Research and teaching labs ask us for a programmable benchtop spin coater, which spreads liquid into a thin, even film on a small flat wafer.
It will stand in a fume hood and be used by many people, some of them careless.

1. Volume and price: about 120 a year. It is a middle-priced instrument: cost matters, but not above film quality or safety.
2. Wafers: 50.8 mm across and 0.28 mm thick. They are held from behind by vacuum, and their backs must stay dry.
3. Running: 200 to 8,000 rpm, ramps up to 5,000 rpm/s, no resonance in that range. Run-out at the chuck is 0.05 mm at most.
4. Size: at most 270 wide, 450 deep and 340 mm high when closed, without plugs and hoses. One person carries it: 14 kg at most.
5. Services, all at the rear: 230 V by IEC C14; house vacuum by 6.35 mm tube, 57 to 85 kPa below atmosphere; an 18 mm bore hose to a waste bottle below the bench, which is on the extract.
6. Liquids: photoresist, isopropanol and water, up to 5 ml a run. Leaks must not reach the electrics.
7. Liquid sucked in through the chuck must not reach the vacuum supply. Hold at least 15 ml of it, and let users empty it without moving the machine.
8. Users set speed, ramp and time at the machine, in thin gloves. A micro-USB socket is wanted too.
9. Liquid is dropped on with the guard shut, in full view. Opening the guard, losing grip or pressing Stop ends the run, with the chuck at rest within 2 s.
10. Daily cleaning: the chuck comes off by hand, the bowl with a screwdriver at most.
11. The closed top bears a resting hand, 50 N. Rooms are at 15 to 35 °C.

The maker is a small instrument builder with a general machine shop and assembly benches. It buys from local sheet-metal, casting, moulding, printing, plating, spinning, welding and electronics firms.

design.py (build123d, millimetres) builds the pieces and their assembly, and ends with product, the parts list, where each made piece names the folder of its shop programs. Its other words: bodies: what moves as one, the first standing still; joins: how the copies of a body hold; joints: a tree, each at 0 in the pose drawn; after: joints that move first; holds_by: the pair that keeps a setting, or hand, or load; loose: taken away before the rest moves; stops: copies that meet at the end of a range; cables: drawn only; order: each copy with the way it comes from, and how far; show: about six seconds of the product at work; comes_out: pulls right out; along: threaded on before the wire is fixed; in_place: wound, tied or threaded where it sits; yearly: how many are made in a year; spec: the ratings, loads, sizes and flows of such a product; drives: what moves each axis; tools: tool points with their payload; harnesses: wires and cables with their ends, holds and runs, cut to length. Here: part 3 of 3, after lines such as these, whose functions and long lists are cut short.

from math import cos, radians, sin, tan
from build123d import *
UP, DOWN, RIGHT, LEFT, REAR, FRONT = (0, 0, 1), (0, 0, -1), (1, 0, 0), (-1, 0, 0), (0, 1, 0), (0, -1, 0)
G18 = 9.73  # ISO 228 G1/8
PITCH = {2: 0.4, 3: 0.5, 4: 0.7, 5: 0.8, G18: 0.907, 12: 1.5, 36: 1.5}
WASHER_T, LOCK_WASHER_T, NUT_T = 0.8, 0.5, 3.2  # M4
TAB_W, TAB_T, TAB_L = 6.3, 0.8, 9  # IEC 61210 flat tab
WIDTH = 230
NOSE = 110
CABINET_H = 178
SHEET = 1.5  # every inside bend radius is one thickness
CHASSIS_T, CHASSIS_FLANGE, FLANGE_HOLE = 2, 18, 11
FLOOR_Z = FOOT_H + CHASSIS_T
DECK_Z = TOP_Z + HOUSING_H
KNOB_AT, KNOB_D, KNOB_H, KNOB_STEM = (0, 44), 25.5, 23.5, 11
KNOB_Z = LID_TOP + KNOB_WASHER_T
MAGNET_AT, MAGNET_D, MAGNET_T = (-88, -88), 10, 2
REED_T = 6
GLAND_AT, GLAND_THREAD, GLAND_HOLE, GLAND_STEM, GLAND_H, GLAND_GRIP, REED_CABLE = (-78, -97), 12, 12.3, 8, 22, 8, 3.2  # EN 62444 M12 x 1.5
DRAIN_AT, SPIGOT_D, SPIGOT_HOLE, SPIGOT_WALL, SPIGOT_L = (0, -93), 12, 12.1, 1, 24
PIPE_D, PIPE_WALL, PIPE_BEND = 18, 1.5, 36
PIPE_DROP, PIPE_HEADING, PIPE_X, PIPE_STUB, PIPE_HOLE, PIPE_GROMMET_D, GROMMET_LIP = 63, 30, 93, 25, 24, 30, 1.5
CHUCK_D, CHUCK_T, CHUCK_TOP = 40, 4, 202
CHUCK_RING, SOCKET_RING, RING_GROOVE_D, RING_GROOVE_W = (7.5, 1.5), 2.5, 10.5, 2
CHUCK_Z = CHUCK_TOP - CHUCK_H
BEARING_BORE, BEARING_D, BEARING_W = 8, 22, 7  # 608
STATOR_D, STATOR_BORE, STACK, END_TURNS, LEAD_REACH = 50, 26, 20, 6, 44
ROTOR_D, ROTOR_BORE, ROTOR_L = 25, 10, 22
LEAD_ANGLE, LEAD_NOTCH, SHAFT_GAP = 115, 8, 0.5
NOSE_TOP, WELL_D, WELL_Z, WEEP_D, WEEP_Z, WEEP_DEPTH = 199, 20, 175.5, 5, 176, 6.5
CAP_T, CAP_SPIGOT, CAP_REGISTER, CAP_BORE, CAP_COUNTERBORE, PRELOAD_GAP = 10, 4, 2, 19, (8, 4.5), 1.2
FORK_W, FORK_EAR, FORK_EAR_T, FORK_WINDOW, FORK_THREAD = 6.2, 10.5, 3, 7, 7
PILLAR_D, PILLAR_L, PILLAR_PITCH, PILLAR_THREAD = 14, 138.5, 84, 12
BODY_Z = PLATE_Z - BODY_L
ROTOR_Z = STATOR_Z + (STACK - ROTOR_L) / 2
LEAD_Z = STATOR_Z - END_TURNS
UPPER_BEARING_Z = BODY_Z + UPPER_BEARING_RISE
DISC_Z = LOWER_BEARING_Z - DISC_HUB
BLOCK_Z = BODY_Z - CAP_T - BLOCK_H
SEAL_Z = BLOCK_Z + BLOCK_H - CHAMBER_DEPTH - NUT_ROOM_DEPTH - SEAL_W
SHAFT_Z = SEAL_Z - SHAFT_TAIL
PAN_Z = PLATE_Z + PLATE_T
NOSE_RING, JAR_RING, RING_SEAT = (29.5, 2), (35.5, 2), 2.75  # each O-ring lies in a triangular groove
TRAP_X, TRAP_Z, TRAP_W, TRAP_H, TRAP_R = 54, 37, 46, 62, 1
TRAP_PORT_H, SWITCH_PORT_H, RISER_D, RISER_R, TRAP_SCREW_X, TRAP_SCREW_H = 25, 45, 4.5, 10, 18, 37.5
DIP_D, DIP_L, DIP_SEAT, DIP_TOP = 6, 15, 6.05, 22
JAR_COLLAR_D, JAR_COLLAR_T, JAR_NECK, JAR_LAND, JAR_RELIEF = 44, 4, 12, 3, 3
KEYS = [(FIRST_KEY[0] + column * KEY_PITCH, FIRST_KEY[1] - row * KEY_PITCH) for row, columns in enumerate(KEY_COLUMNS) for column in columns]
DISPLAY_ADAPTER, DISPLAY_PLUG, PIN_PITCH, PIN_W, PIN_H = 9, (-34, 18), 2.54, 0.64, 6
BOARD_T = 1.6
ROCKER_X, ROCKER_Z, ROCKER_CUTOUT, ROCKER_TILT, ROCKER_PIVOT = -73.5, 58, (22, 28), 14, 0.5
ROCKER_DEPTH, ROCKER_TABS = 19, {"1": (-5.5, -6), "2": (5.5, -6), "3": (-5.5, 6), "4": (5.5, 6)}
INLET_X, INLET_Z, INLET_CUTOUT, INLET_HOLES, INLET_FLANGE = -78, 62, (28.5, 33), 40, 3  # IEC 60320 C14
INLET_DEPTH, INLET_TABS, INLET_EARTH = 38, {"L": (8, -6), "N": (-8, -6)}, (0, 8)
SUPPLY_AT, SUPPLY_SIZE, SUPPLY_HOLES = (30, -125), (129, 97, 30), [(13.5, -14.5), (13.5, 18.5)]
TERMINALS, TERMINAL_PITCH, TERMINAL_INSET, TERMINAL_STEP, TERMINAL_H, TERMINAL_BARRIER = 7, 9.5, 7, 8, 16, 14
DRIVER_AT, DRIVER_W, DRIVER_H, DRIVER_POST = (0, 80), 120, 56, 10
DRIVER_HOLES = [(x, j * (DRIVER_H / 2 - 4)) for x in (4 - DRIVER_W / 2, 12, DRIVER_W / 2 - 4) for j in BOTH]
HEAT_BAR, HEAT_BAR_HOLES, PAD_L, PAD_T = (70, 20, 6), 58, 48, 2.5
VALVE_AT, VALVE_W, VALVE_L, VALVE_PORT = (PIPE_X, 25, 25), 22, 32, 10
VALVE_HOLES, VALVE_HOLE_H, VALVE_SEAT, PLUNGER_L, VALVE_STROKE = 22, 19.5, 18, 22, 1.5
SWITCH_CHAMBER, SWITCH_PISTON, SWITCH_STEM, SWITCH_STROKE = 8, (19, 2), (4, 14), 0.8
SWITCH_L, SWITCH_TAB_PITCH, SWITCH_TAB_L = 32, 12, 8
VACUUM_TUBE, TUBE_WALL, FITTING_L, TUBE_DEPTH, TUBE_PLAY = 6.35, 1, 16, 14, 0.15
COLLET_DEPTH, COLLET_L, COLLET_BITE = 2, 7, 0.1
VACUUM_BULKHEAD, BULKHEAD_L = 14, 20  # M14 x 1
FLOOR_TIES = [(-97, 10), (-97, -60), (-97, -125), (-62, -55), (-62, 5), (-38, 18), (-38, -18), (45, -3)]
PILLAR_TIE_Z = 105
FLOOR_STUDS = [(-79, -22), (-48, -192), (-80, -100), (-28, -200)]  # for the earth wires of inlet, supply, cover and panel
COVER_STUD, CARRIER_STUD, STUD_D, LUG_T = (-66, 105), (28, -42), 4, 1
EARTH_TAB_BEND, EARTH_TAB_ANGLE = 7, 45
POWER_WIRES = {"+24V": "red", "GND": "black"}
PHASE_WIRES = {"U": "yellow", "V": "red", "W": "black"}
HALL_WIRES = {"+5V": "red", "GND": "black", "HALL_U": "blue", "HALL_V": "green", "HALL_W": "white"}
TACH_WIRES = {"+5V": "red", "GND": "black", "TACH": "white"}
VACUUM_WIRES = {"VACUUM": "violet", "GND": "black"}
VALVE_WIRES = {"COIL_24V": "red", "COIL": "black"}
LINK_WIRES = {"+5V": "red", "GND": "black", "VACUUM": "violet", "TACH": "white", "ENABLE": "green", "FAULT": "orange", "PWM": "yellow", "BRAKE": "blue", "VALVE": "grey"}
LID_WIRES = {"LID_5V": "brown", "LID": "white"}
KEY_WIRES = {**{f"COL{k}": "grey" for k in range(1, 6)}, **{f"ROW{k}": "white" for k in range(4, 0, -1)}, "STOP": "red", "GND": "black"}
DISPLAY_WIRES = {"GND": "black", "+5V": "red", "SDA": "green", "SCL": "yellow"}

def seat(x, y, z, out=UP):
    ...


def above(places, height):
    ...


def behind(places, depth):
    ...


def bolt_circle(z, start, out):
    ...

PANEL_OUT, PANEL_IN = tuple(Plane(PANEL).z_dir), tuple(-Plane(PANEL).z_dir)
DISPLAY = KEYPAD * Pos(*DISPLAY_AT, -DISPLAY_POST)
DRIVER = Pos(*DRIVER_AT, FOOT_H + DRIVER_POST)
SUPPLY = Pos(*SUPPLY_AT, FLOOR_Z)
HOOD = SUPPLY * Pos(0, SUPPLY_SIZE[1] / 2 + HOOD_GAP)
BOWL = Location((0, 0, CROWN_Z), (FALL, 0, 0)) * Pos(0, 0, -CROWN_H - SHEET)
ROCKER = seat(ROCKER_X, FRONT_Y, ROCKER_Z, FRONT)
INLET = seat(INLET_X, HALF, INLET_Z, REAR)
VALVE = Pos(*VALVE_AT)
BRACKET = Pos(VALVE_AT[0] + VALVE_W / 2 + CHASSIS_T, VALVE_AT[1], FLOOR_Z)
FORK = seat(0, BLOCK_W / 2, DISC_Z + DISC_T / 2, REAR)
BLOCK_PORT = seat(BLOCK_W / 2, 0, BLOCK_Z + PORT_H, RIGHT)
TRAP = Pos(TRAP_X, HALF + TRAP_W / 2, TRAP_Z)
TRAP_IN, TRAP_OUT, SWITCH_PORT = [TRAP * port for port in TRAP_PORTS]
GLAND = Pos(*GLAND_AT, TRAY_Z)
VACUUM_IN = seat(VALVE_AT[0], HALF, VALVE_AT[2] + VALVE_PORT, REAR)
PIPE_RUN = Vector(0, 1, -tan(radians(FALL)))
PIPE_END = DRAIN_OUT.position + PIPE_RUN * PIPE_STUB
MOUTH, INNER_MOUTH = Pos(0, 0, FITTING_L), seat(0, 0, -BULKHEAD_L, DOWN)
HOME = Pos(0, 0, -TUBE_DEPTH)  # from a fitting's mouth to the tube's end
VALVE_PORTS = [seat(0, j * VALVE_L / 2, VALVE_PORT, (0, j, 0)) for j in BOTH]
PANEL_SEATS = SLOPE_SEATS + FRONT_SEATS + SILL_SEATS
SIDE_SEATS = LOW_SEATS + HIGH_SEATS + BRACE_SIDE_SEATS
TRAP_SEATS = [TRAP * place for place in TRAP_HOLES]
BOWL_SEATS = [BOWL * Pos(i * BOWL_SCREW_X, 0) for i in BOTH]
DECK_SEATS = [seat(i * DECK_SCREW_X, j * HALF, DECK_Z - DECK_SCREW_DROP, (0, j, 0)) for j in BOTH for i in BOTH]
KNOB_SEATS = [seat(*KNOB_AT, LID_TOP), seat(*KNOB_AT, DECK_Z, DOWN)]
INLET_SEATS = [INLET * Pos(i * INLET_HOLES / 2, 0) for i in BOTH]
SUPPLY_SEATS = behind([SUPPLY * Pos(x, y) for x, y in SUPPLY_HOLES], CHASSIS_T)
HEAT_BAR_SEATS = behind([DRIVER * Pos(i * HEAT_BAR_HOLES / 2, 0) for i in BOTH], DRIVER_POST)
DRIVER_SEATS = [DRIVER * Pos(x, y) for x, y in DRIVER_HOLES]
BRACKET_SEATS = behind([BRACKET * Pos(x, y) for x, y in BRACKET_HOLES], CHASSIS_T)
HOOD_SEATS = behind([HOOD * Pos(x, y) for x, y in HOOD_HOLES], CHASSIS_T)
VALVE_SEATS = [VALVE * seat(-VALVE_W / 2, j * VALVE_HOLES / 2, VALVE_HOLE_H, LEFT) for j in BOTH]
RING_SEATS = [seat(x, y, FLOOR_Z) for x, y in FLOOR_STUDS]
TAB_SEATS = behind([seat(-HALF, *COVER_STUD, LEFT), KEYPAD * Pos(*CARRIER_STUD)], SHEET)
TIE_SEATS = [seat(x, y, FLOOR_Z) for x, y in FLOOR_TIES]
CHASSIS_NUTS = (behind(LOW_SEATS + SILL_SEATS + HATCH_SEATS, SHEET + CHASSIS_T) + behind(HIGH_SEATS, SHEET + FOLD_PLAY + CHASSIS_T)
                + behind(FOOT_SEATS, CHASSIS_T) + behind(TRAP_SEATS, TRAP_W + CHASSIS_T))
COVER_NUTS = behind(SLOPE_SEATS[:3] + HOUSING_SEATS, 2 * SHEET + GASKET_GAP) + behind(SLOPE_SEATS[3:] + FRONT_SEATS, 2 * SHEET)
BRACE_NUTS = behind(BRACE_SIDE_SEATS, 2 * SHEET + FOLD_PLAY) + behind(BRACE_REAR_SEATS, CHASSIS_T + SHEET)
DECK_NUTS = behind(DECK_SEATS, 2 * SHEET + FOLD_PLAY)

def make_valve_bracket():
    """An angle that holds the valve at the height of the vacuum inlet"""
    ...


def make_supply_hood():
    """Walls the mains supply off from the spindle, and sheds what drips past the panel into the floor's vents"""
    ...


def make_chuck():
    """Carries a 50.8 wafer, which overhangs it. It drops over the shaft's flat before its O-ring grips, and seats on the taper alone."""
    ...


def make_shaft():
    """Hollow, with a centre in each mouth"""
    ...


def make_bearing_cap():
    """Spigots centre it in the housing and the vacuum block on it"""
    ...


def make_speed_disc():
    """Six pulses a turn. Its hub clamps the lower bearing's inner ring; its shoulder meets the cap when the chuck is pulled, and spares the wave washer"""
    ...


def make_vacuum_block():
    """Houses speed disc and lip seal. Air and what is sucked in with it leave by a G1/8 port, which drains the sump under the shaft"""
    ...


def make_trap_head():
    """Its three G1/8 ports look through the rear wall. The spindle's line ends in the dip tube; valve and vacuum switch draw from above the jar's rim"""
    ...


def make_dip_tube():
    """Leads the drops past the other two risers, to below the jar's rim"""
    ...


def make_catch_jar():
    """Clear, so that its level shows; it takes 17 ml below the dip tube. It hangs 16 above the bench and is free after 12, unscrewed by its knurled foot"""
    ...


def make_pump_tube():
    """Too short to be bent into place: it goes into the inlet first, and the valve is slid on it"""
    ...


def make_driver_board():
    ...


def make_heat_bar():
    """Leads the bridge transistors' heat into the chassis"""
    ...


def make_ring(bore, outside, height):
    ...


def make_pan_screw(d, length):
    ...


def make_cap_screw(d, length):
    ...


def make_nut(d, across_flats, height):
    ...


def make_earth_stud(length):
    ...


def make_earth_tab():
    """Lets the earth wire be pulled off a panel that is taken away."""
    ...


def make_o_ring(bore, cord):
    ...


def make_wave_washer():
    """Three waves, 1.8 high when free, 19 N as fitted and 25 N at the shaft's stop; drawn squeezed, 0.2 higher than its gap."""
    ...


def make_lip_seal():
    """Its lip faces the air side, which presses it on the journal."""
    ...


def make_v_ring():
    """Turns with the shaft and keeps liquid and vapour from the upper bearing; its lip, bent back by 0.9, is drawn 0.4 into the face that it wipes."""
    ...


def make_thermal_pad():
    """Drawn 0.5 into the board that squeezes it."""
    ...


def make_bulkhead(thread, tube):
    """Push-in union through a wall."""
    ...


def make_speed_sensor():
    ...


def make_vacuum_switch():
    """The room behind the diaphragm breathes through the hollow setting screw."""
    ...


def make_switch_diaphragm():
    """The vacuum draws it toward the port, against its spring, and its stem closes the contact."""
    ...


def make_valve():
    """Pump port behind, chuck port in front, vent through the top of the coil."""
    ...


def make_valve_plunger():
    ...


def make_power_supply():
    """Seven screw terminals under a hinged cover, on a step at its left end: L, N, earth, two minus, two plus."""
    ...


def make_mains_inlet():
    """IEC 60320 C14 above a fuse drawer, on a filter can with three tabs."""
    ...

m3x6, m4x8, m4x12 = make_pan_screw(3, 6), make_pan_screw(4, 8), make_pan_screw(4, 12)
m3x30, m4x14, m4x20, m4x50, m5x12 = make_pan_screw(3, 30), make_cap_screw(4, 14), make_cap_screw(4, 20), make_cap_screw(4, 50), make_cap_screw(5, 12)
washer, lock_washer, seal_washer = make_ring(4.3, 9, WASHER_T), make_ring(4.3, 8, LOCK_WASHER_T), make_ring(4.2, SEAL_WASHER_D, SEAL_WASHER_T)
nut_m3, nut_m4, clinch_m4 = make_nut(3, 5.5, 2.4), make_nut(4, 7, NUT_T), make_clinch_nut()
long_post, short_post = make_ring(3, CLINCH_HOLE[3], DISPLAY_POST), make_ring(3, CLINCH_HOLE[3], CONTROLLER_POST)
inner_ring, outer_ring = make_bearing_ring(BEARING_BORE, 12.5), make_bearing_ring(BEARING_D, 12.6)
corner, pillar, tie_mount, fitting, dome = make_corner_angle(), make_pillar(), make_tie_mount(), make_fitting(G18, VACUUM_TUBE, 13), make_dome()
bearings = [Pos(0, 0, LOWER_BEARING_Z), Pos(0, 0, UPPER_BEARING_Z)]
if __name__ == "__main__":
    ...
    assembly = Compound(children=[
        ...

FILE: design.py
        Pos(0, 0, ROTOR_Z) * make_ring(ROTOR_BORE, ROTOR_D, ROTOR_L),  # Motor rotor-1
        Pos(0, 0, SHAFT_Z) * make_shaft(),  # Shaft-1
        *[place * inner_ring for place in bearings],  # Bearing inner ring
        *[place * outer_ring for place in bearings],  # Bearing outer ring
        Pos(0, 0, UPPER_BEARING_Z + BEARING_W - 0.1) * make_wave_washer(),  # Wave washer-1
        Pos(0, 0, BODY_Z) * make_bearing_cap(),  # Bearing cap-1
        *[place * m4x14 for place in bolt_circle(BODY_Z - CAP_T + CAP_COUNTERBORE[1], 0, DOWN)],  # Cap screw
        Pos(0, 0, DISC_Z) * make_speed_disc(),  # Speed disc-1
        seat(0, 0, DISC_Z, DOWN) * make_nut(8, 13, 6.8),  # Shaft nut-1
        Pos(0, 0, BLOCK_Z) * make_vacuum_block(),  # Vacuum block-1
        Pos(0, 0, SEAL_Z) * make_lip_seal(),  # Lip seal-1
        *[place * m4x50 for place in bolt_circle(BLOCK_Z, 45, DOWN)],  # Block screw
        FORK * make_speed_sensor(),  # Speed sensor-1
        FORK * Pos(0, -FORK_EAR, FORK_EAR_T) * make_pan_screw(3, 8),  # Sensor screw-1
        Pos(0, 0, WELL_Z) * make_v_ring(),  # V-ring-1
        Pos(0, 0, CHUCK_Z) * make_chuck(),  # Chuck-1
        Pos(0, 0, CHUCK_Z + SOCKET_RING) * make_o_ring(*CHUCK_RING),  # Chuck O-ring-1

        TRAP * make_trap_head(),  # Trap head-1
        *[place * lock_washer for place in TRAP_SEATS],  # Trap washer
        *[place * make_cap_screw(4, 55) for place in above(TRAP_SEATS, LOCK_WASHER_T)],  # Trap screw
        TRAP * Pos(RISER_R, 0, DIP_TOP - DIP_L) * make_dip_tube(),  # Dip tube-1
        TRAP * make_catch_jar(),  # Catch jar-1
        TRAP * Pos(0, 0, 0.4 * JAR_RING[1]) * make_o_ring(*JAR_RING),  # Jar O-ring-1
        TRAP_IN * fitting,  # Trap inlet fitting-1
        TRAP_OUT * fitting,  # Trap outlet fitting-1
        SWITCH_PORT * make_vacuum_switch(),  # Vacuum switch-1
        SWITCH_PORT * Pos(0, 0, SWITCH_CHAMBER + SWITCH_STROKE) * make_switch_diaphragm(),  # Switch diaphragm-1
        BLOCK_PORT * fitting,  # Block fitting-1
        BRACKET * make_valve_bracket(),  # Valve bracket-1
        *[place * clinch_m4 for place in behind(BRACKET_SEATS, 2 * CHASSIS_T)],  # Bracket nut
        *[place * m4x8 for place in BRACKET_SEATS],  # Bracket screw
        VALVE * make_valve(),  # Valve-1
        VALVE * Pos(0, 0, VALVE_SEAT) * make_valve_plunger(),  # Valve plunger-1
        *[VALVE * place * fitting for place in VALVE_PORTS],  # Valve fitting
        *[place * make_nut(3, 5.5, 4) for place in behind(VALVE_SEATS, VALVE_W + CHASSIS_T)],  # Valve nut
        *[place * m3x30 for place in VALVE_SEATS],  # Valve screw
        VACUUM_IN * make_bulkhead(VACUUM_BULKHEAD, VACUUM_TUBE),  # Vacuum inlet-1
        behind([VACUUM_IN], CHASSIS_T)[0] * make_nut(VACUUM_BULKHEAD, 17, 4),  # Vacuum inlet nut-1
        VACUUM_IN * INNER_MOUTH * HOME * make_pump_tube(),  # Pump tube-1

        INLET * make_mains_inlet(),  # Mains inlet-1
        *[place * make_pan_screw(3, 10) for place in above(INLET_SEATS, INLET_FLANGE)],  # Inlet screw
        *[place * nut_m3 for place in behind(INLET_SEATS, CHASSIS_T)],  # Inlet nut
        *[place * make_earth_stud(12) for place in above(RING_SEATS, -CHASSIS_T)],  # Earth stud
        *[place * make_earth_stud(8) for place in above(TAB_SEATS, -SHEET)],  # Short earth stud
        *[place * lock_washer for place in RING_SEATS + TAB_SEATS],  # Earth washer
        *[place * make_earth_tab() for place in above(TAB_SEATS, LOCK_WASHER_T)],  # Earth tab
        *[place * nut_m4 for place in above(RING_SEATS, LOCK_WASHER_T) + above(TAB_SEATS, LOCK_WASHER_T + TAB_T)],  # Earth nut
        *[place * lock_washer for place in above(RING_SEATS, LOCK_WASHER_T + NUT_T + LUG_T)],  # Terminal washer
        *[place * nut_m4 for place in above(RING_SEATS, 2 * LOCK_WASHER_T + NUT_T + LUG_T)],  # Terminal nut
        SUPPLY * make_power_supply(),  # Power supply-1
        *[place * make_pan_screw(3, 5) for place in SUPPLY_SEATS],  # Supply screw
        HOOD * make_supply_hood(),  # Supply hood-1
        *[place * clinch_m4 for place in behind(HOOD_SEATS, CHASSIS_T + SHEET)],  # Hood nut
        *[place * lock_washer for place in HOOD_SEATS],  # Hood washer
        *[place * m4x8 for place in above(HOOD_SEATS, LOCK_WASHER_T)],  # Hood screw
        Pos(*DRIVER_AT, FLOOR_Z) * make_heat_bar(),  # Heat bar-1
        *[place * make_pan_screw(3, 8) for place in HEAT_BAR_SEATS],  # Heat bar screw
        Pos(*DRIVER_AT, FLOOR_Z + HEAT_BAR[2]) * make_thermal_pad(),  # Thermal pad-1
        *[place * long_post for place in above(DRIVER_SEATS, -DRIVER_POST)],  # Driver standoff
        DRIVER * make_driver_board(),  # Driver board-1
        *[place * m3x6 for place in above(DRIVER_SEATS, BOARD_T)],  # Driver screw
        *[place * tie_mount for place in TIE_SEATS],  # Tie mount
    ])


def made(folder, material, finish, **more):
    return {"folder": folder, "material": material, "finish": finish, **more}


def bought(name, material, finish, grams, **more):
    return {"bought": name, "material": material, "finish": finish, "grams": grams, **more}


def thread(male, d, pitch, start, end):
    return {"male": male, "d": d, "pitch": pitch, "from": list(start), "to": list(end)}


def axial_thread(male, d, pitch, start, end):
    return [thread(male, d, pitch, (0, 0, start), (0, 0, end))]


def copies(name, count):
    return [f"{name}-{k + 1}" for k in range(count)]


def point(place, x=0, y=0, z=0):
    return list((place * Pos(x, y, z)).position)


def outward(place):
    return [round(v, 6) for v in Plane(place).z_dir]


def put(names, way, travel=30):
    return {"put": [names] if isinstance(names, str) else names, "from": list(way), "travel": travel}


def put_on(name, places, travel=15):
    """One step for each way that these seats face."""
    ways = {}
    for copy, place in zip(copies(name, len(places)), places):
        ways.setdefault(tuple(outward(place)), []).append(copy)
    return [put(names, way, travel) for way, names in ways.items()]


def end(copy, by, place, **more):
    return {"on": copy, "by": by, "at": point(place), "out": outward(place), "row": list(Plane(place).x_dir), **more}


def driver(ref):
    return {"board": "Driver board-1", "ref": ref}


def controller(ref):
    return {"board": "Controller board-1", "ref": ref}

def terminal(number):
    """The supply's screw terminals, 1 to 7 from the front."""
    return SUPPLY * seat(TERMINAL_INSET - SUPPLY_SIZE[0] / 2, (number - (TERMINALS + 1) / 2) * TERMINAL_PITCH, TERMINAL_H, LEFT)


def forks(**numbers):
    return end("Power supply-1", "fork", terminal(sum(numbers.values()) / len(numbers)), row=UP, pins={pin: point(terminal(n)) for pin, n in numbers.items()})


def spades(copy, place, depth, tabs):
    """Receptacles on the tabs at the back of a unit."""
    tips = place * Pos(0, 0, -depth - TAB_L)
    middle = [sum(values) / len(tabs) for values in zip(*tabs.values())]
    return end(copy, "spade 6.3", tips * seat(*middle, 0, DOWN), pins={pin: point(tips, x, y) for pin, (x, y) in tabs.items()})


def earth_tab(number, **more):
    tip = TAB_SEATS[number - 1] * Location((0, EARTH_TAB_BEND, LOCK_WASHER_T), (EARTH_TAB_ANGLE - 90, 0, 0)) * Pos(0, -TAB_T / 2, TAB_L)
    return end(f"Earth tab-{number}", "spade 6.3", tip, **more)


def earth_wire(name, stud, out, way, far_end):
    """Its ring lies between two nuts, on a stud of its own in the floor."""
    place = RING_SEATS[stud - 1]
    ring = {"on": f"Earth stud-{stud}", "by": "ring M4", "at": point(place, z=LOCK_WASHER_T + NUT_T), "out": list(out), "row": outward(place)}
    return lead(name, "Supply screw-1", ring, far_end, way, "1.0 mm2", 0, {"PE": "green-yellow"})


def tie(number):
    place = TIE_SEATS[number - 1]
    return {"tie": f"Tie mount-{number}", "at": point(place, z=7.5), "along": list(Plane(place).y_dir)}


def hose(name, plastic, after, mouths, way, **ties):
    """A vacuum hose between two fittings, pushed home through the collet in each mouth."""
    ends = {key: end(copy, "fitting", mouth * HOME) for key, (copy, mouth) in zip("ab", mouths.items())}
    collets = {f"collet {key}": {"by": copy, "at": point(mouth, z=-COLLET_DEPTH), "along": outward(mouth)} for key, (copy, mouth) in zip("ab", mouths.items())}
    inside = TUBE_DEPTH - COLLET_DEPTH
    return {"name": name, "after": after, "ends": ends, "holds": {**collets, **ties}, "runs": [["a", inside, "collet a", *way, "collet b", inside, "b"]],
            "cables": [{"kind": f"{plastic} hose 6.35x4.35", "d": VACUUM_TUBE, "from": "a", "to": "b"}]}


def lead(name, after, first, second, way, size, amps, nets, **run):
    """Wires from pin to like pin; nets: {net: colour}."""
    return {"name": name, "after": after, "ends": {"a": first, "b": second}, "runs": [{"via": ["a", *way, "b"], **run}],
            "wires": [[net, f"a.{pin}", f"b.{pin}", f"{size} {colour}", amps] for pin, (net, colour) in enumerate(nets.items(), 1)]}


CREAM, GREY, STAINLESS = "#d0d4c8 paint", "#8e919b paint", "stainless steel"
GREEN = "#4f8a4c paint"  # a baked PTFE coat
MOTOR = "frameless brushless motor 50 x 20, 24 V 60 W 8000 rpm, with Hall sensors, rotor bore 10 H6"
SOLENOID = "3/2 solenoid valve for vacuum, G1/8, 24 V 3 W, spring return"
SENSOR = "adjustable vacuum switch G1/8, normally open, 20 to 80 kPa, 42 V 2 A"  # set to 50 kPa below atmosphere on the bench, before the trap is fitted
SWITCH = "lit rocker switch, two poles, 250 V 16 A, for a 22 x 28 cut-out"
STANDARD = {
    "ISO7045 M4x8": ["Cover screw", "Panel screw", "Housing screw", "Deck screw", "Bracket screw", "Hatch screw", "Hood screw", "Brace screw"],
    "ISO7045 M4x10": ["Bowl screw"],
    "ISO7045 M4x12": ["Foot screw", "Knob screw"],
    "ISO7045 M3x5": ["Supply screw"],
    "ISO7045 M3x6": ["Display screw", "Controller screw", "Driver screw"],
    "ISO7045 M3x8": ["Sensor screw", "Heat bar screw"],
    "ISO7045 M3x10": ["Inlet screw"],
    "ISO7045 M3x30": ["Valve screw"],
    "ISO4762 M4x14": ["Cap screw"],
    "ISO4762 M4x20": ["Motor screw"],
    "ISO4762 M4x50": ["Block screw"],
    "ISO4762 M4x55": ["Trap screw"],
    "ISO4762 M5x12": ["Pillar screw", "Plate screw"],
    "ISO7089 M4": ["Foot washer", "Cover washer", "Panel washer", "Deck washer", "Brace washer"],
    "ISO7089 M5": ["Housing spacer"],  # the housing is screwed down hard on these, and squeezes the roof gasket by a third
    "ISO4032 M3": ["Reed nut", "Inlet nut"],
    "ISO4032 M4": ["Earth nut", "Terminal nut"],
    "ISO4032 M8x1": ["Shaft nut"],  # with a fine thread it is sold as ISO 8673
    "ISO10511 M3": ["Valve nut"],
    "CLINCH M4": ["Chassis nut", "Cover nut", "Deck nut", "Bracket nut", "Hood nut", "Brace nut"],
    "STANDOFF M3x5": ["Controller standoff"],
    "STANDOFF M3x10": ["Display standoff", "Driver standoff"],
    "STUD M4x8": ["Short earth stud"],
    "STUD M4x12": ["Earth stud"],
    "BEARING 608": ["Bearing inner ring", "Bearing outer ring"],
}

product = {
    "name": "Programmable benchtop spin coater",
    "yearly": 120,
    "pieces": {
        "Chassis": made("chassis", "steel DC01", CREAM),
        "Hatch": made("hatch", "steel DC01", CREAM),
        "Cover": made("cover", "steel DC01", CREAM),
        "Control panel": made("control_panel", "steel DC01", CREAM),
        "Keypad carrier": made("keypad_carrier", "steel DC01", CREAM),
        "Valve bracket": made("valve_bracket", "steel DC01", "zinc steel"),
        "Supply hood": made("supply_hood", "galvanised steel DX51D", "zinc steel"),
        "Roof gasket": made("roof_gasket", "foam", "black rubber"),  # closed-cell EPDM, adhesive on one side
        "USB gasket": made("usb_gasket", "foam", "black rubber"),  # likewise
        "Housing": made("housing", "steel DC01", GREY),
        "Corner angle": made("corner_angle", "steel DC01", GREY),
        "Deck": made("deck", "aluminium 5052-H32", "#eef1f5 paint"),
        "Bowl": made("bowl", "aluminium 5052-H32", GREEN),
        "Drain spigot": made("drain_spigot", "aluminium 6061-T6", GREEN),
        "Drip pan": made("drip_pan", "stainless steel 304", STAINLESS),
        "Bowl post": made("bowl_post", "stainless steel 304", STAINLESS),
        "Waste pipe": made("waste_pipe", "stainless steel 304", STAINLESS),
        "Lid": made("lid", "toughened glass", "clear"),
        "Knob": made("knob", "stainless steel 303", "chrome"),  # polished, not plated
        "Chuck": made("chuck", "aluminium 6061-T6", "anodised aluminium"),
        "Shaft": made("shaft", "stainless steel 420", STAINLESS),
        "Spindle housing": made("spindle_housing", "aluminium 6061-T6", "anodised aluminium"),
        "Bearing cap": made("bearing_cap", "aluminium 6061-T6", "aluminium"),
        "Speed disc": made("speed_disc", "aluminium 6061-T6", "black anodised aluminium"),
        "Vacuum block": made("vacuum_block", "aluminium 6061-T6", "aluminium"),
        "Trap head": made("trap_head", "aluminium 6061-T6", "aluminium"),
        "Dip tube": made("dip_tube", "stainless steel 304", STAINLESS),
        "Catch jar": made("catch_jar", "PMP", "clear"),
        "Pump tube": made("pump_tube", "TPU", "#2f66b0 plastic"),
        "Motor plate": made("motor_plate", "aluminium 6061-T6", "aluminium"),
        "Spindle brace": made("spindle_brace", "galvanised steel DX51D", "zinc steel"),
        "Pillar": made("pillar", "free-cutting steel 11SMnPb30", "zinc steel"),
        "Heat bar": made("heat_bar", "aluminium 6061-T6", "aluminium"),
        "Keypad film": made("keypad_film", "PET", "clear"),
        "Keypad spacer": made("keypad_spacer", "polyester film", "#101ca0 plastic"),
        "Key circuit": made("key_circuit", "FR4", "green plastic"),
        "Controller board": made("controller_board", "FR4", "green plastic"),
        "Driver board": made("driver_board", "FR4", "green plastic"),
        **{name: {"bought": size, "finish": STAINLESS} for size, names in STANDARD.items() for name in names},
        "Nose O-ring": {"bought": "ORING 29.5x2", "material": "rubber EPDM"},
        "Jar O-ring": {"bought": "ORING 35.5x2", "material": "rubber EPDM"},
        "Chuck O-ring": {"bought": "ORING 7.5x1.5", "material": "rubber EPDM"},
        "Reed screw": bought("slotted countersunk screw DIN 963 M3 x 12", "stainless steel 304", STAINLESS, 0.7, threads=axial_thread(True, 3, PITCH[3], -1.5, -12)),
        **{name: bought("serrated lock washer DIN 6798 A4.3", "stainless steel 304", STAINLESS, 0.15) for name in ("Trap washer", "Hatch washer", "Hood washer", "Earth washer", "Terminal washer")},
        "Earth tab": bought("screw-on flat tab 6.3 x 0.8 for M4, 45 degrees, tinned", "brass C260", "nickel", 0.8),
        "Pillar washer": bought("serrated lock washer DIN 6798 A5.3", "stainless steel 304", STAINLESS, 0.25),
        "Sealing washer": bought("stainless sealing washer with bonded EPDM, 4.2 x 19", "stainless steel 304", STAINLESS, 2),  # one ring with its rubber squeezed
        **{name: bought("bonded seal 4.9 x 8.6 x 1, stainless with an EPDM lip", "stainless steel 304", STAINLESS, 0.3) for name in ("Bowl washer", "Motor washer", "Housing washer")},  # one ring with its lip squeezed
        "Knob washer": bought("fibre washer 4.3 x 18 x 1", "vulcanised fibre", "#b99c80 plastic", 0.3),
        "Lid magnet": bought("neodymium disc magnet 10 x 2, magnetised across its diameter, nickel plated", "NdFeB", "nickel", 1.2),  # poles left and right, along the reed
        "Wave washer": bought("wave washer for a 608 bearing, 16 x 21.6 x 0.2, 1.8 high, 25 N at 1", "spring steel", "blackened steel", 0.3, flexible=True),
        "Lip seal": bought("rotary shaft seal 6 x 16 x 5, EPDM with a filled PTFE lip", "rubber EPDM", "black rubber", 1.5),
        "V-ring": bought("V-ring shaft seal V-8A", "rubber EPDM", "black rubber", 0.2),
        "Rim seal": bought("solid EPDM push-on edge seal with a lip, for 1.5 sheet, 670 long", "rubber EPDM", "black rubber", 17),  # its ends are vulcanised together
        "Pan seal": bought("self-adhesive closed-cell EPDM sponge tape 6 x 6, 685 long", "foam", "black rubber", 4),  # laid round with its ends butted; drawn endless
        "Splash collar": bought("rubber grommet 29 x 42 x 1.5", "rubber EPDM", "black rubber", 6),
        "Pipe grommet": bought("rubber grommet 18 x 24 x 2", "rubber EPDM", "black rubber", 2),
        "Cable gland": bought("cable gland M12 x 1.5 for 3 to 6.5 cable, IP68, with EPDM seals", "PA6", "black plastic", 4, threads=axial_thread(True, GLAND_THREAD, PITCH[GLAND_THREAD], 0, -GLAND_STEM)),
        "Gland nut": bought("gland lock nut M12 x 1.5", "brass C360", "nickel", 2, threads=axial_thread(False, GLAND_THREAD, PITCH[GLAND_THREAD], 0, 2.8)),
        **{name: bought(f"neutral-cure silicone sealant, {grams} ml from the cartridge", "silicone", "clear", grams) for name, grams in (("Corner bead", 1), ("Lip bead", 0.2), ("Keypad bead", 0.5))},
        "Foot": bought("screw-on rubber foot 25 x 15", "rubber NR", "black rubber", 7),
        "Tie mount": bought("adhesive cable tie mount 19 x 19", "PA6", "white plastic", 0.8),
        "Thermal pad": bought("self-adhesive insulating thermal gap pad 48 x 20 x 2.5", "silicone", "grey rubber", 5),
        "Key dome": bought("four-legged snap dome 10.4 mm, 0.25 travel, 3 N", "stainless spring steel 301", STAINLESS, 0.05),
        **{name: bought("push-in fitting G1/8 for 6.35 tube", "brass C360", "nickel", 12, threads=axial_thread(True, G18, PITCH[G18], 0, -6)) for name in ("Trap outlet fitting", "Valve fitting")},
        **{name: bought("push-in fitting G1/8 for 6.35 tube, PP with EPDM seals", "PP", "white plastic", 3, threads=axial_thread(True, G18, PITCH[G18], 0, -6)) for name in ("Block fitting", "Trap inlet fitting")},
        "Vacuum inlet": bought("push-in bulkhead union M14 x 1 for 6.35 tube", "brass C360", "nickel", 26, threads=axial_thread(True, VACUUM_BULKHEAD, 1, 0, 3 - BULKHEAD_L)),
        "Vacuum inlet nut": bought("bulkhead nut M14 x 1", "brass C360", "nickel", 3, threads=axial_thread(False, VACUUM_BULKHEAD, 1, 0, 4)),
        "Motor stator": bought(MOTOR, "electrical steel M270-35A", "copper", 240),
        "Motor rotor": bought(MOTOR, "mild steel S235", "blackened steel", 70),
        "Speed sensor": bought("slotted optical sensor, 3.1 gap, 5 V, with leads", "PC", "black plastic", 2),
        "Vacuum switch": bought(SENSOR, "brass C360", "brass", 57, threads=axial_thread(True, G18, PITCH[G18], 0, -6)),
        "Switch diaphragm": bought(SENSOR, "brass C360", "brass", 3),
        "Valve": bought(SOLENOID, "aluminium 6061-T6", "black plastic", 115, threads=[thread(False, G18, PITCH[G18], point(port), point(port, z=-8)) for port in VALVE_PORTS]),
        "Valve plunger": bought(SOLENOID, "stainless steel 430", STAINLESS, 8),
        "Power supply": bought("enclosed power supply 230 V to 24 V 4.5 A 108 W, 129 x 97 x 30, with terminal cover", "aluminium 5052-H32", "aluminium", 340,
                               threads=[thread(False, 3, PITCH[3], (x, y, 0), (x, y, 5)) for x, y in SUPPLY_HOLES]),  # screws go 3 in at most, clear of its board
        "Mains inlet": bought("IEC 60320 C14 inlet with filter and T2A fuse, 250 V", "PA6-GF30 V0", "black plastic", 55),
        "Power switch": bought(SWITCH, "PA6 V0", "black plastic", 11),
        "Rocker": bought(SWITCH, "PC V0", "#e02a10 plastic", 3),
        "Display": bought("LCD module 20 x 4, blue backlight, I2C, 5 V 0.3 W", "FR4", "#28c4f5 plastic", 78),
        "USB socket": bought("USB micro-B socket, upright, 5 V", "stainless steel 304", "nickel", 0.4),
        "Reed switch": bought("flanged reed switch, normally open, 24 V 0.5 A, with leads", "PA6-GF30", "black plastic", 5),
    },
    "bodies": {
        "frame": ["Chassis-1"],
        "spindle": ["Shaft-1", "Motor rotor-1", *copies("Bearing inner ring", 2), "Speed disc-1", "Shaft nut-1", "V-ring-1"],
        "chuck": ["Chuck-1", "Chuck O-ring-1"],
        "lid": ["Lid-1", "Knob-1", *copies("Knob washer", 2), "Knob screw-1", "Lid magnet-1"],
        "rocker": ["Rocker-1"],
        "plunger": ["Valve plunger-1"],
        "diaphragm": ["Switch diaphragm-1"],
    },
    "joins": [
        # Nuts, standoffs and studs are self-clinching: the sheet flows into a groove under their heads
        *[[copy, "Chassis-1", "press"] for copy in copies("Chassis nut", len(CHASSIS_NUTS)) + copies("Driver standoff", len(DRIVER_HOLES)) + copies("Earth stud", len(FLOOR_STUDS))],
        *[[copy, "Cover-1", "press"] for copy in copies("Cover nut", len(COVER_NUTS)) + ["Short earth stud-1"]],
        *[[copy, "Spindle brace-1", "press"] for copy in copies("Brace nut", len(BRACE_NUTS))],
        *[[copy, "Deck-1", "press"] for copy in copies("Deck nut", 4)],
        *[[copy, "Valve bracket-1", "press"] for copy in copies("Bracket nut", 2)],
        *[[copy, "Keypad carrier-1", "press"] for copy in copies("Display standoff", 4) + copies("Controller standoff", 5) + ["Short earth stud-2"]],
        *[[copy, "Shaft-1", "press"] for copy in copies("Bearing inner ring", 2) + ["Motor rotor-1"]],
        *[[copy, "Housing-1", "weld"] for copy in copies("Corner angle", 4)],  # spot welds
        *[[copy, "Chassis-1", "glue"] for copy in copies("Tie mount", len(FLOOR_TIES))],
        *[[copy, "Housing-1", "glue"] for copy in copies("Corner bead", 4)],
        *[[copy, "Keypad carrier-1", "glue"] for copy in ("Keypad bead-1", "USB gasket-1")],
        ["Keypad carrier-1", "Control panel-1", "weld"],  # TIG stitches from behind
        ["Drain spigot-1", "Bowl-1", "weld"],  # TIG, all round
        *[[copy, "Drip pan-1", "weld"] for copy in ["Waste pipe-1", *copies("Bowl post", 2)]],  # TIG, all round, in a jig
        ["Key circuit-1", "Keypad carrier-1", "glue"],
        ["Keypad spacer-1", "Key circuit-1", "glue"],
        ["Keypad film-1", "Keypad spacer-1", "glue"],
        ["USB socket-1", "Controller board-1", "solder"],
        ["Power switch-1", "Control panel-1", "snap"],
        ["Motor stator-1", "Spindle housing-1", "glue"],
        ["Lip seal-1", "Vacuum block-1", "press"],
        ["Dip tube-1", "Trap head-1", "glue"],  # solvent-proof retaining compound
        ["Lid magnet-1", "Lid-1", "glue"],  # two-part epoxy
        ["V-ring-1", "Shaft-1", "press"],  # stretched on by hand
        ["Rim seal-1", "Bowl-1", "press"],  # pushed on by hand
        *[[copy, "Cover-1", "glue"] for copy in ("Pan seal-1", "Roof gasket-1", *copies("Lip bead", 2))],
        ["Shaft nut-1", "Shaft-1", "glue"],  # screwed with medium thread locker, as are the screws below; a spanner undoes them
        *[[copy, "Spindle housing-1", "glue"] for copy in copies("Motor screw", 4) + copies("Cap screw", 4)],
        *[[copy, "Bearing cap-1", "glue"] for copy in copies("Block screw", 4)],
        *[[screw, pillar, "glue"] for screw, pillar in zip(copies("Plate screw", 4), copies("Pillar", 4))],
        ["Sensor screw-1", "Vacuum block-1", "glue"],
        ["Thermal pad-1", "Heat bar-1", "glue"],
        *[["Pump tube-1", copy, "press"] for copy in ("Valve fitting-2", "Vacuum inlet-1")],  # pushed into collets, which let go by hand
    ],
    "joints": [
        # Film and dome of each key give 0.25 under 5 N (2 for the film, 3 for the dome); they have no joint here
        {"name": "spin", "type": "hinge", "on": "frame", "moves": "spindle", "at": [0, 0, UPPER_BEARING_Z], "axis": UP},
        {"name": "lid", "type": "slide", "on": "frame", "moves": "lid", "at": [0, 0, DECK_Z], "axis": UP, "range": [0, 100], "loose": True},
        {"name": "chuck", "type": "slide", "on": "spindle", "moves": "chuck", "at": [0, 0, CHUCK_Z], "axis": UP, "range": [0, 40], "comes_out": True, "holds_by": ["Chuck O-ring-1", "Shaft-1"]},
        {"name": "power", "type": "hinge", "on": "frame", "moves": "rocker", "at": point(ROCKER, z=ROCKER_PIVOT), "axis": RIGHT, "range": [0, 2 * ROCKER_TILT], "holds_by": ["Rocker-1", "Power switch-1"]},
        {"name": "vacuum valve", "type": "slide", "on": "frame", "moves": "plunger", "at": point(VALVE, z=VALVE_SEAT), "axis": UP, "range": [0, VALVE_STROKE]},
        {"name": "vacuum switch", "type": "slide", "on": "frame", "moves": "diaphragm", "at": point(SWITCH_PORT, z=SWITCH_CHAMBER), "axis": REAR, "range": [0, SWITCH_STROKE], "holds_by": "load"},
    ],
    "stops": [
        {"joint": "lid", "at": 0, "between": ["Lid-1", "Deck-1"]},
        {"joint": "chuck", "at": 0, "between": ["Chuck-1", "Shaft-1"]},
        *[{"joint": "vacuum valve", "at": at, "between": ["Valve plunger-1", "Valve-1"]} for at in (0, VALVE_STROKE)],
        *[{"joint": "vacuum switch", "at": at, "between": ["Switch diaphragm-1", "Vacuum switch-1"]} for at in (0, SWITCH_STROKE)],
    ],
    "drives": [
        {"joint": "spin", "by": ["Motor stator-1", "Motor rotor-1"], "rated": 0.07, "peak": 0.1, "speed": 48000, "brake": False},  # two resistors brake it, but nothing holds it at rest
        {"joint": "vacuum valve", "by": ["Valve-1", "Valve plunger-1"], "rated": 5, "peak": 8, "speed": 75, "brake": False},  # an estimate for a 3 W coil
    ],
    "tools": [{"on": "Chuck-1", "at": [0, 0, CHUCK_TOP], "payload_kg": 0.05}],  # to 3000 rpm; top speed is for the wafer of 1.3 g
    "order": [
        {"put": ["Chassis-1"]},
        *put_on("Chassis nut", CHASSIS_NUTS),
        put(copies("Driver standoff", len(DRIVER_HOLES)) + copies("Earth stud", len(FLOOR_STUDS)), DOWN),
        *[put(copies(name, 4), DOWN) for name in ("Foot", "Foot washer", "Foot screw")],
        *[put(copies(name, len(FLOOR_STUDS)), UP) for name in ("Earth washer", "Earth nut")],
        put("Mains inlet-1", REAR, 60),
        put(copies("Inlet screw", 2), REAR),
        put(copies("Inlet nut", 2), FRONT, 60),
        put("Vacuum inlet-1", REAR),
        put("Vacuum inlet nut-1", FRONT),
        put("Heat bar-1", UP),
        put(copies("Heat bar screw", 2), DOWN),
        put("Thermal pad-1", UP),
        put("Driver board-1", UP),
        put(copies("Driver screw", len(DRIVER_HOLES)), UP),
        {"group": "valve", "steps": [
            {"put": ["Valve bracket-1"]},
            put(copies("Bracket nut", 2), UP),
            put(["Valve-1", "Valve plunger-1"], LEFT),
            put(copies("Valve screw", 2), LEFT, 40),
            put(copies("Valve nut", 2), RIGHT),
            *put_on("Valve fitting", VALVE_PORTS),
        ]},
        put("Pump tube-1", FRONT),
        put("@valve", FRONT),
        put(copies("Bracket screw", 2), DOWN),
        {"group": "trap", "steps": [
            {"put": ["Trap head-1"]},
            put("Dip tube-1", DOWN),
            put(["Vacuum switch-1", "Switch diaphragm-1"], FRONT),
            put(["Trap inlet fitting-1", "Trap outlet fitting-1"], FRONT, 50),
        ]},
        put("@trap", REAR, 50),
        *[put(copies(name, 2), REAR, 60) for name in ("Trap washer", "Trap screw")],
        {"group": "rotor", "steps": [
            {"put": ["Shaft-1"]},
            put("Motor rotor-1", DOWN, 80),
            put(["Bearing inner ring-1", "Bearing outer ring-1"], DOWN, 50),
            put(["Bearing inner ring-2", "Bearing outer ring-2"], UP, 40),
        ]},
        {"group": "vacuum block", "steps": [
            {"put": ["Vacuum block-1"]},
            put("Lip seal-1", UP),
            put("Block fitting-1", RIGHT),
        ]},
        {"group": "stand", "steps": [
            {"put": ["Spindle brace-1"]},
            *put_on("Brace nut", BRACE_NUTS),
            put("Motor plate-1", UP),
            put(copies("Pillar", 4), DOWN),
            put(copies("Plate screw", 4), UP),
        ]},
        {"group": "pan", "steps": [{"put": ["Drip pan-1"]}, put("Waste pipe-1", DOWN), put(copies("Bowl post", 2), UP)]},
        {"group": "spindle", "steps": [
            {"put": ["Spindle housing-1"]},
            put("Motor stator-1", DOWN, 50),
            put("Wave washer-1", DOWN, 60),
            put("@rotor", DOWN, 90),
            put("Bearing cap-1", DOWN, 50),
            put(copies("Cap screw", 4), DOWN),
            put("Speed disc-1", DOWN, 40),
            put("Shaft nut-1", DOWN),
            put("@vacuum block", DOWN),
            put(copies("Block screw", 4), DOWN, 55),
            put("Speed sensor-1", REAR),
            put("Sensor screw-1", REAR),
            put("V-ring-1", UP),
            put("@stand", UP, 190),
            put("Nose O-ring-1", UP, 40),
            {"put": ["@pan"], "path": [[0, 0, NOSE_TOP - PAN_Z + 1], [0, -WIDTH, 0]]},  # slid in above the nose, with its pipe under the brace
            *[put(copies(name, 4), UP) for name in ("Motor washer", "Motor screw")],
        ]},
        {"put": ["@spindle"], "path": [[0, -PIPE_STUB - 2 * CHASSIS_T, 0], [0, 0, CABINET_H]]},  # slid back, until the waste pipe stands through the rear wall
        *[put(copies(name, 4), DOWN) for name in ("Pillar washer", "Pillar screw")],
        *[put(copies(name, 2), REAR) for name in ("Brace washer", "Brace screw")],
        put("Pipe grommet-1", REAR, 40),
        put(copies("Tie mount", len(FLOOR_TIES)), UP, 20),
        put("Power supply-1", UP),
        put(copies("Supply screw", 2), DOWN),
        *[put(copies(name, len(FLOOR_STUDS)), UP) for name in ("Terminal washer", "Terminal nut")],
        {"group": "hood", "steps": [{"put": ["Supply hood-1"]}, put(copies("Hood nut", 2), UP)]},
        {"put": ["@hood"], "path": [[0, 0, CHASSIS_FLANGE], [WIDTH, 0, 0]]},
        *[put(copies(name, 2), DOWN) for name in ("Hood washer", "Hood screw")],
        {"group": "cover", "steps": [
            {"put": ["Cover-1"]},
            *put_on("Cover nut", COVER_NUTS),
            put("Short earth stud-1", LEFT),
            *[put(name, RIGHT) for name in ("Earth washer-5", "Earth tab-1", "Earth nut-5")],
            put("Pan seal-1", DOWN),
            {"put": copies("Lip bead", 2), "in_place": "poured"},
            put("Roof gasket-1", UP),
        ]},
        put("@cover", UP, 190),
        *put_on("Cover washer", SIDE_SEATS),
        *put_on("Cover screw", SIDE_SEATS),
        {"group": "housing", "steps": [{"put": ["Housing-1"]}, put(copies("Corner angle", 4), UP), {"put": copies("Corner bead", 4), "in_place": "poured"}]},
        put(copies("Housing spacer", 4), UP),
        put("@housing", UP),
        put(copies("Housing washer", 4), UP, 90),
        put(copies("Housing screw", 4), UP, 90),
        put("Cable gland-1", UP, 90),
        put("Gland nut-1", DOWN),
        {"group": "bowl", "steps": [{"put": ["Bowl-1"]}, put("Drain spigot-1", outward(BOWL)), put(["Splash collar-1", "Rim seal-1"], UP)]},
        put("@bowl", UP, 120),
        *[step for name in ("Sealing washer", "Bowl washer", "Bowl screw") for step in put_on(name, BOWL_SEATS, 90)],
        {"group": "deck", "steps": [
            {"put": ["Deck-1"]},
            *put_on("Deck nut", DECK_NUTS),
            put("Reed switch-1", DOWN),
            put(copies("Reed screw", 2), UP),
            put(copies("Reed nut", 2), DOWN),
        ]},
        put("@deck", UP),
        *put_on("Deck washer", DECK_SEATS),
        *put_on("Deck screw", DECK_SEATS),
        {"group": "controller", "steps": [{"put": ["Controller board-1"]}, put("USB socket-1", PANEL_OUT)]},
        {"group": "keypad", "steps": [
            {"put": ["Key circuit-1"]},
            put("Keypad spacer-1", PANEL_OUT),
            put(copies("Key dome", len(KEYS)), PANEL_OUT),
            put("Keypad film-1", PANEL_OUT),
        ]},
        {"group": "panel", "steps": [
            {"put": ["Control panel-1"]},
            put("Keypad carrier-1", PANEL_IN),
            put(copies("Display standoff", 4) + copies("Controller standoff", 5) + ["Short earth stud-2"], PANEL_OUT),
            *[put(name, PANEL_IN) for name in ("Earth washer-6", "Earth tab-2", "Earth nut-6")],
            put("@keypad", PANEL_OUT),
            {"put": ["Keypad bead-1"], "in_place": "poured"},
            put(["Display-1", "USB gasket-1"], PANEL_IN),
            put("@controller", PANEL_IN),
            put(copies("Display screw", 4) + copies("Controller screw", 5), PANEL_IN),
            put(["Power switch-1", "Rocker-1"], FRONT, 40),
        ]},
        put("@panel", FRONT, 120),
        *put_on("Panel washer", PANEL_SEATS),
        *put_on("Panel screw", PANEL_SEATS),
        put("Hatch-1", REAR),
        *[put(copies(name, 4), REAR) for name in ("Hatch washer", "Hatch screw")],
        {"group": "jar", "steps": [{"put": ["Catch jar-1"]}, put("Jar O-ring-1", UP)]},
        {"put": ["@jar"], "path": [[0, 0, -JAR_NECK - 1], [0, TRAP_W, 0]]},  # as in service, with the machine on its feet
        {"group": "chuck", "steps": [{"put": ["Chuck-1"]}, put("Chuck O-ring-1", DOWN)]},
        put("@chuck", UP, 100),
        {"group": "lid", "steps": [
            {"put": ["Lid-1"]},
            put("Lid magnet-1", UP),
            *put_on("Knob washer", KNOB_SEATS),
            put("Knob-1", UP),
            put("Knob screw-1", DOWN),
        ]},
        put("@lid", UP),
    ],
    # Supplies: 230 V 0.5 A from the inlet (T2A fuse, filter) through both poles of the rocker to the power supply;
    # 24 V 4.5 A from there to the driver board; 5 V 0.3 A from the driver board to the controller.
    # On the driver board: motor (3 A, with Hall sensors), valve (0.13 A), speed sensor and vacuum switch, each on its own leads.
    # On the controller: keypad, display, USB and the lid's reed switch. The stop key has two wires of its own in the keypad's lead;
    # it, a lifted lid or lost vacuum clears a latch in the bridge's enable line: the motor is braked through resistors (0.8 A at most), and stays off until the next start.
    # For a programmed ramp down the controller pulses the link's brake wire at about 100 Hz: each pulse switches the bridge off and then the same brake on, and leaves the latch set.
    # A brake that has failed holds the fault wire low in a run.
    # Earth: by wire from the inlet to the chassis, and from there to supply, cover and control panel;
    # hatch, hood, trap, spindle with its brace, housing and deck are earthed through their screws, on spots left bare; the pan lies on the bare motor plate, and the bowl's bare underside on the pan's posts.
    "harnesses": [
        hose("Chuck tube", "PE", "Hood screw-1", {"Block fitting-1": BLOCK_PORT * MOUTH, "Trap inlet fitting-1": TRAP_IN * MOUTH}, [125, [70, 32, 65.5]]),  # it falls all the way to the trap
        hose("Valve tube", "PU", "Hood screw-1", {"Trap outlet fitting-1": TRAP_OUT * MOUTH, "Valve fitting-1": VALVE * VALVE_PORTS[0] * MOUTH}, [120, [55, 45, 44], "t8", 89, [69, -36, 31]], t8=tie(8)),
        {"name": "Mains", "after": "Supply screw-1",
         "ends": {"inlet": spades("Mains inlet-1", INLET, INLET_DEPTH, INLET_TABS), "switch": spades("Power switch-1", ROCKER, ROCKER_DEPTH, ROCKER_TABS), "supply": forks(L=1, N=2)},
         "holds": {"t1": tie(1), "t2": tie(2), "t3": tie(3)},
         "runs": [["inlet", 70, "t1"], {"via": ["t1", 72, "t2", 67, "t3"], "cover": "sleeve"}, ["t3", 120, "switch"], ["switch", 100, "supply"]],
         "wires": [["L", "inlet.L", "switch.1", "0.75 mm2 brown", 1], ["N", "inlet.N", "switch.2", "0.75 mm2 blue", 1],
                   ["L1", "switch.3", "supply.L", "0.75 mm2 brown", 1], ["N1", "switch.4", "supply.N", "0.75 mm2 blue", 1]]},
        earth_wire("Earth", 1, REAR, [100], spades("Mains inlet-1", INLET, INLET_DEPTH, {"1": INLET_EARTH})),
        earth_wire("Supply bond", 2, (-0.6, 0.8, 0), [65], forks(**{"1": 3})),
        earth_wire("Cover bond", 3, REAR, [90], earth_tab(1, after="Cover screw-1")),
        earth_wire("Panel bond", 4, RIGHT, [125], earth_tab(2)),
        {**lead("24 V", "Supply screw-1", forks(**{"1": 6, "2": 5}), driver("J1"), [75, "t4", 62, "t5", 85], "AWG18", 4.5, POWER_WIRES), "holds": {"t4": tie(4), "t5": tie(5)}},
        {"name": "Motor", "after": "Hood screw-1",
         "ends": {"motor": end("Motor stator-1", "lead", Rot(0, 0, LEAD_ANGLE) * seat(LEAD_REACH, 0, LEAD_Z, RIGHT), pitch=0.7), "phases": driver("J2"), "hall": driver("J3")},
         "holds": {"y": {"at": [6, 98, 84], "along": DOWN}},
         "runs": [{"via": ["motor", 90, "y"], "cover": "braid"}, ["y", 45, "phases"], ["y", 60, "hall"]],
         "wires": [*[[net, f"motor.{pin}", f"phases.{pin}", f"AWG20 {colour}", 3] for pin, (net, colour) in enumerate(PHASE_WIRES.items(), 1)],
                   *[[net, f"motor.{pin + 3}", f"hall.{pin}", f"AWG26 {colour}", 0.02] for pin, (net, colour) in enumerate(HALL_WIRES.items(), 1)]]},
        lead("Speed sensor", "Hood screw-1", end("Speed sensor-1", "lead", FORK * Pos(0, 0, FORK_EAR_T), pitch=1.5), driver("J4"), [115, [18, 80, 66]], "AWG26", 0.02, TACH_WIRES),
        lead("Vacuum switch", "Hood screw-1", end("Vacuum switch-1", "spade 4.8", SWITCH_PORT * Pos(0, 0, SWITCH_L + SWITCH_TAB_L), pitch=SWITCH_TAB_PITCH), driver("J5"),
             [115, [20, 56, 74]], "AWG24", 0.01, VACUUM_WIRES),
        lead("Valve", "Bracket screw-1", end("Valve-1", "lead", VALVE * seat(0, 14, 44, REAR), pitch=4), driver("J6"), [75, [72, 62, 48]], "AWG22", 0.13, VALVE_WIRES),
        {**lead("Link", "Hood screw-1", driver("J7"), controller("J1"), [72, "t6", 38, "t7", 115, "pillar", 150], "AWG26", 0.3, LINK_WIRES, cover="braid"),
         "holds": {"t6": tie(6), "t7": tie(7), "pillar": {"tie": "Pillar-1", "at": [-PILLAR_PITCH / 2, -(PILLAR_PITCH + PILLAR_D) / 2 - 3, PILLAR_TIE_Z], "along": UP}}},
        {"name": "Lid switch", "after": "@deck",
         "ends": {"reed": end("Reed switch-1", "lead", seat(MAGNET_AT[0], MAGNET_AT[1] - 8, DECK_Z - SHEET - REED_T, DOWN), pitch=1), "plug": {**controller("J2"), "fitted_in_place": True}},
         "holds": {"gland": {"by": "Cable gland-1", "at": point(GLAND, z=GLAND_H - GLAND_GRIP / 2), "along": DOWN}},
         "runs": [["reed", 140, [-101, -92, 232], [-106, -68, 238], [-96, -76, 251], "gland", 120, "plug"]],  # its slack lets the deck be lifted off
         "cables": [{"kind": "2xAWG26 cable", "d": REED_CABLE, "from": "reed", "to": "plug", "cores": [[net, str(pin), str(pin), colour, 0.02] for pin, (net, colour) in enumerate(LID_WIRES.items(), 1)]}]},
        lead("Keypad", "Display screw-1", {"board": "Key circuit-1", "ref": "J1"}, controller("J3"), [95], "AWG26", 0.01, KEY_WIRES),
        lead("Display", "Display screw-1", end("Display-1", "Dupont 4", DISPLAY * seat(*DISPLAY_PLUG, -BOARD_T - DISPLAY_ADAPTER - PIN_H, DOWN)), controller("J4"), [60], "AWG26", 0.06, DISPLAY_WIRES),
    ],
    "show": [
        {"move": {"lid": 90}, "seconds": 1},
        {"move": {"chuck": 30}, "seconds": 0.6},
        {"move": {"chuck": 0}, "seconds": 0.6},
        {"move": {"vacuum valve": VALVE_STROKE, "vacuum switch": SWITCH_STROKE}, "seconds": 0.2},
        {"move": {"lid": 0}, "seconds": 1},
        {"move": {"spin": -2160}, "seconds": 3, "steady": True},
        {"move": {"vacuum valve": 0, "vacuum switch": 0, "power": 2 * ROCKER_TILT}, "seconds": 0.4},
    ],
    "spec": {
        "size": [WIDTH + 8, WIDTH + NOSE + TRAP_W + 14, KNOB_Z + KNOB_H],
        "grams": 11500,
        "volts": 230,
        "watts": 110,
        "rpm": 8000,
        "wafer": 50.8,
        "mbar": 200,
        "range_c": [15, 35],
        "mates": [["Chuck-1", "wafer chuck 50.8", [0, 0, CHUCK_TOP], UP],  # a spin chuck is 6 to 25 smaller than its wafer, so that no liquid is sucked in
                  ["Vacuum inlet-1", f"push-in {VACUUM_TUBE}"], ["Waste pipe-1", f"hose stub {PIPE_D}", list(PIPE_END), list(PIPE_RUN.normalized())], ["Mains inlet-1", "IEC 60320 C14"], ["USB socket-1", "USB micro-B"]],
        "loads": [{"joint": "spin", "newton_metres": 0.1},  # the motor at its current limit; the brake gives 0.02 at top speed
                  {"on": "Chuck-1", "newtons": 50, "way": DOWN, "at": [0, 0, CHUCK_TOP]},  # pushed home
                  {"on": "Knob-1", "newtons": 50, "way": DOWN, "at": [*KNOB_AT, KNOB_Z + KNOB_H]},  # a resting hand
                  *[{"in": copy, "bar": 1} for copy in ("Vacuum block-1", "Catch jar-1")]],  # the air presses from outside
        "vacuum": ["Chuck-1", "Chuck O-ring-1", "Shaft-1", "Lip seal-1", "Vacuum block-1", "Block fitting-1", "Trap inlet fitting-1", "Trap head-1", "Dip tube-1", "Catch jar-1", "Jar O-ring-1",
                   "Vacuum switch-1", "Trap outlet fitting-1", "Valve-1", *copies("Valve fitting", 2), "Pump tube-1", "Vacuum inlet-1"],
        "wetted": ["Bowl-1", "Drain spigot-1", "Splash collar-1", "Rim seal-1", *copies("Sealing washer", 2), *copies("Bowl washer", 2), *copies("Bowl screw", 2),
                   "Drip pan-1", *copies("Bowl post", 2), *copies("Motor washer", 4), *copies("Motor screw", 4), "Nose O-ring-1", "Waste pipe-1", "Spindle housing-1", "V-ring-1",
                   "Chuck-1", "Chuck O-ring-1", "Shaft-1", "Lip seal-1", "Vacuum block-1", "Block fitting-1", "Trap inlet fitting-1", "Trap head-1",
                   "Dip tube-1", "Catch jar-1", "Jar O-ring-1"],  # deck and lid see vapour, which the extract draws down and away from them
        "flows": [{"of": "air", "bar": 0.8, "in": [0, 0, CHUCK_TOP - 2], "out": point(VACUUM_IN, z=8), "open": {"vacuum valve": VALVE_STROKE}, "shut": {"vacuum valve": 0}, "bore": 2},
                  {"of": "water", "bar": 0, "in": point(BOWL, 0, -DRAIN_AT[1], 4 * SHEET), "out": list(PIPE_END - PIPE_RUN * 3), "bore": 8}],
        "meets": ["photoresist", "isopropanol", "water"],
    },
}
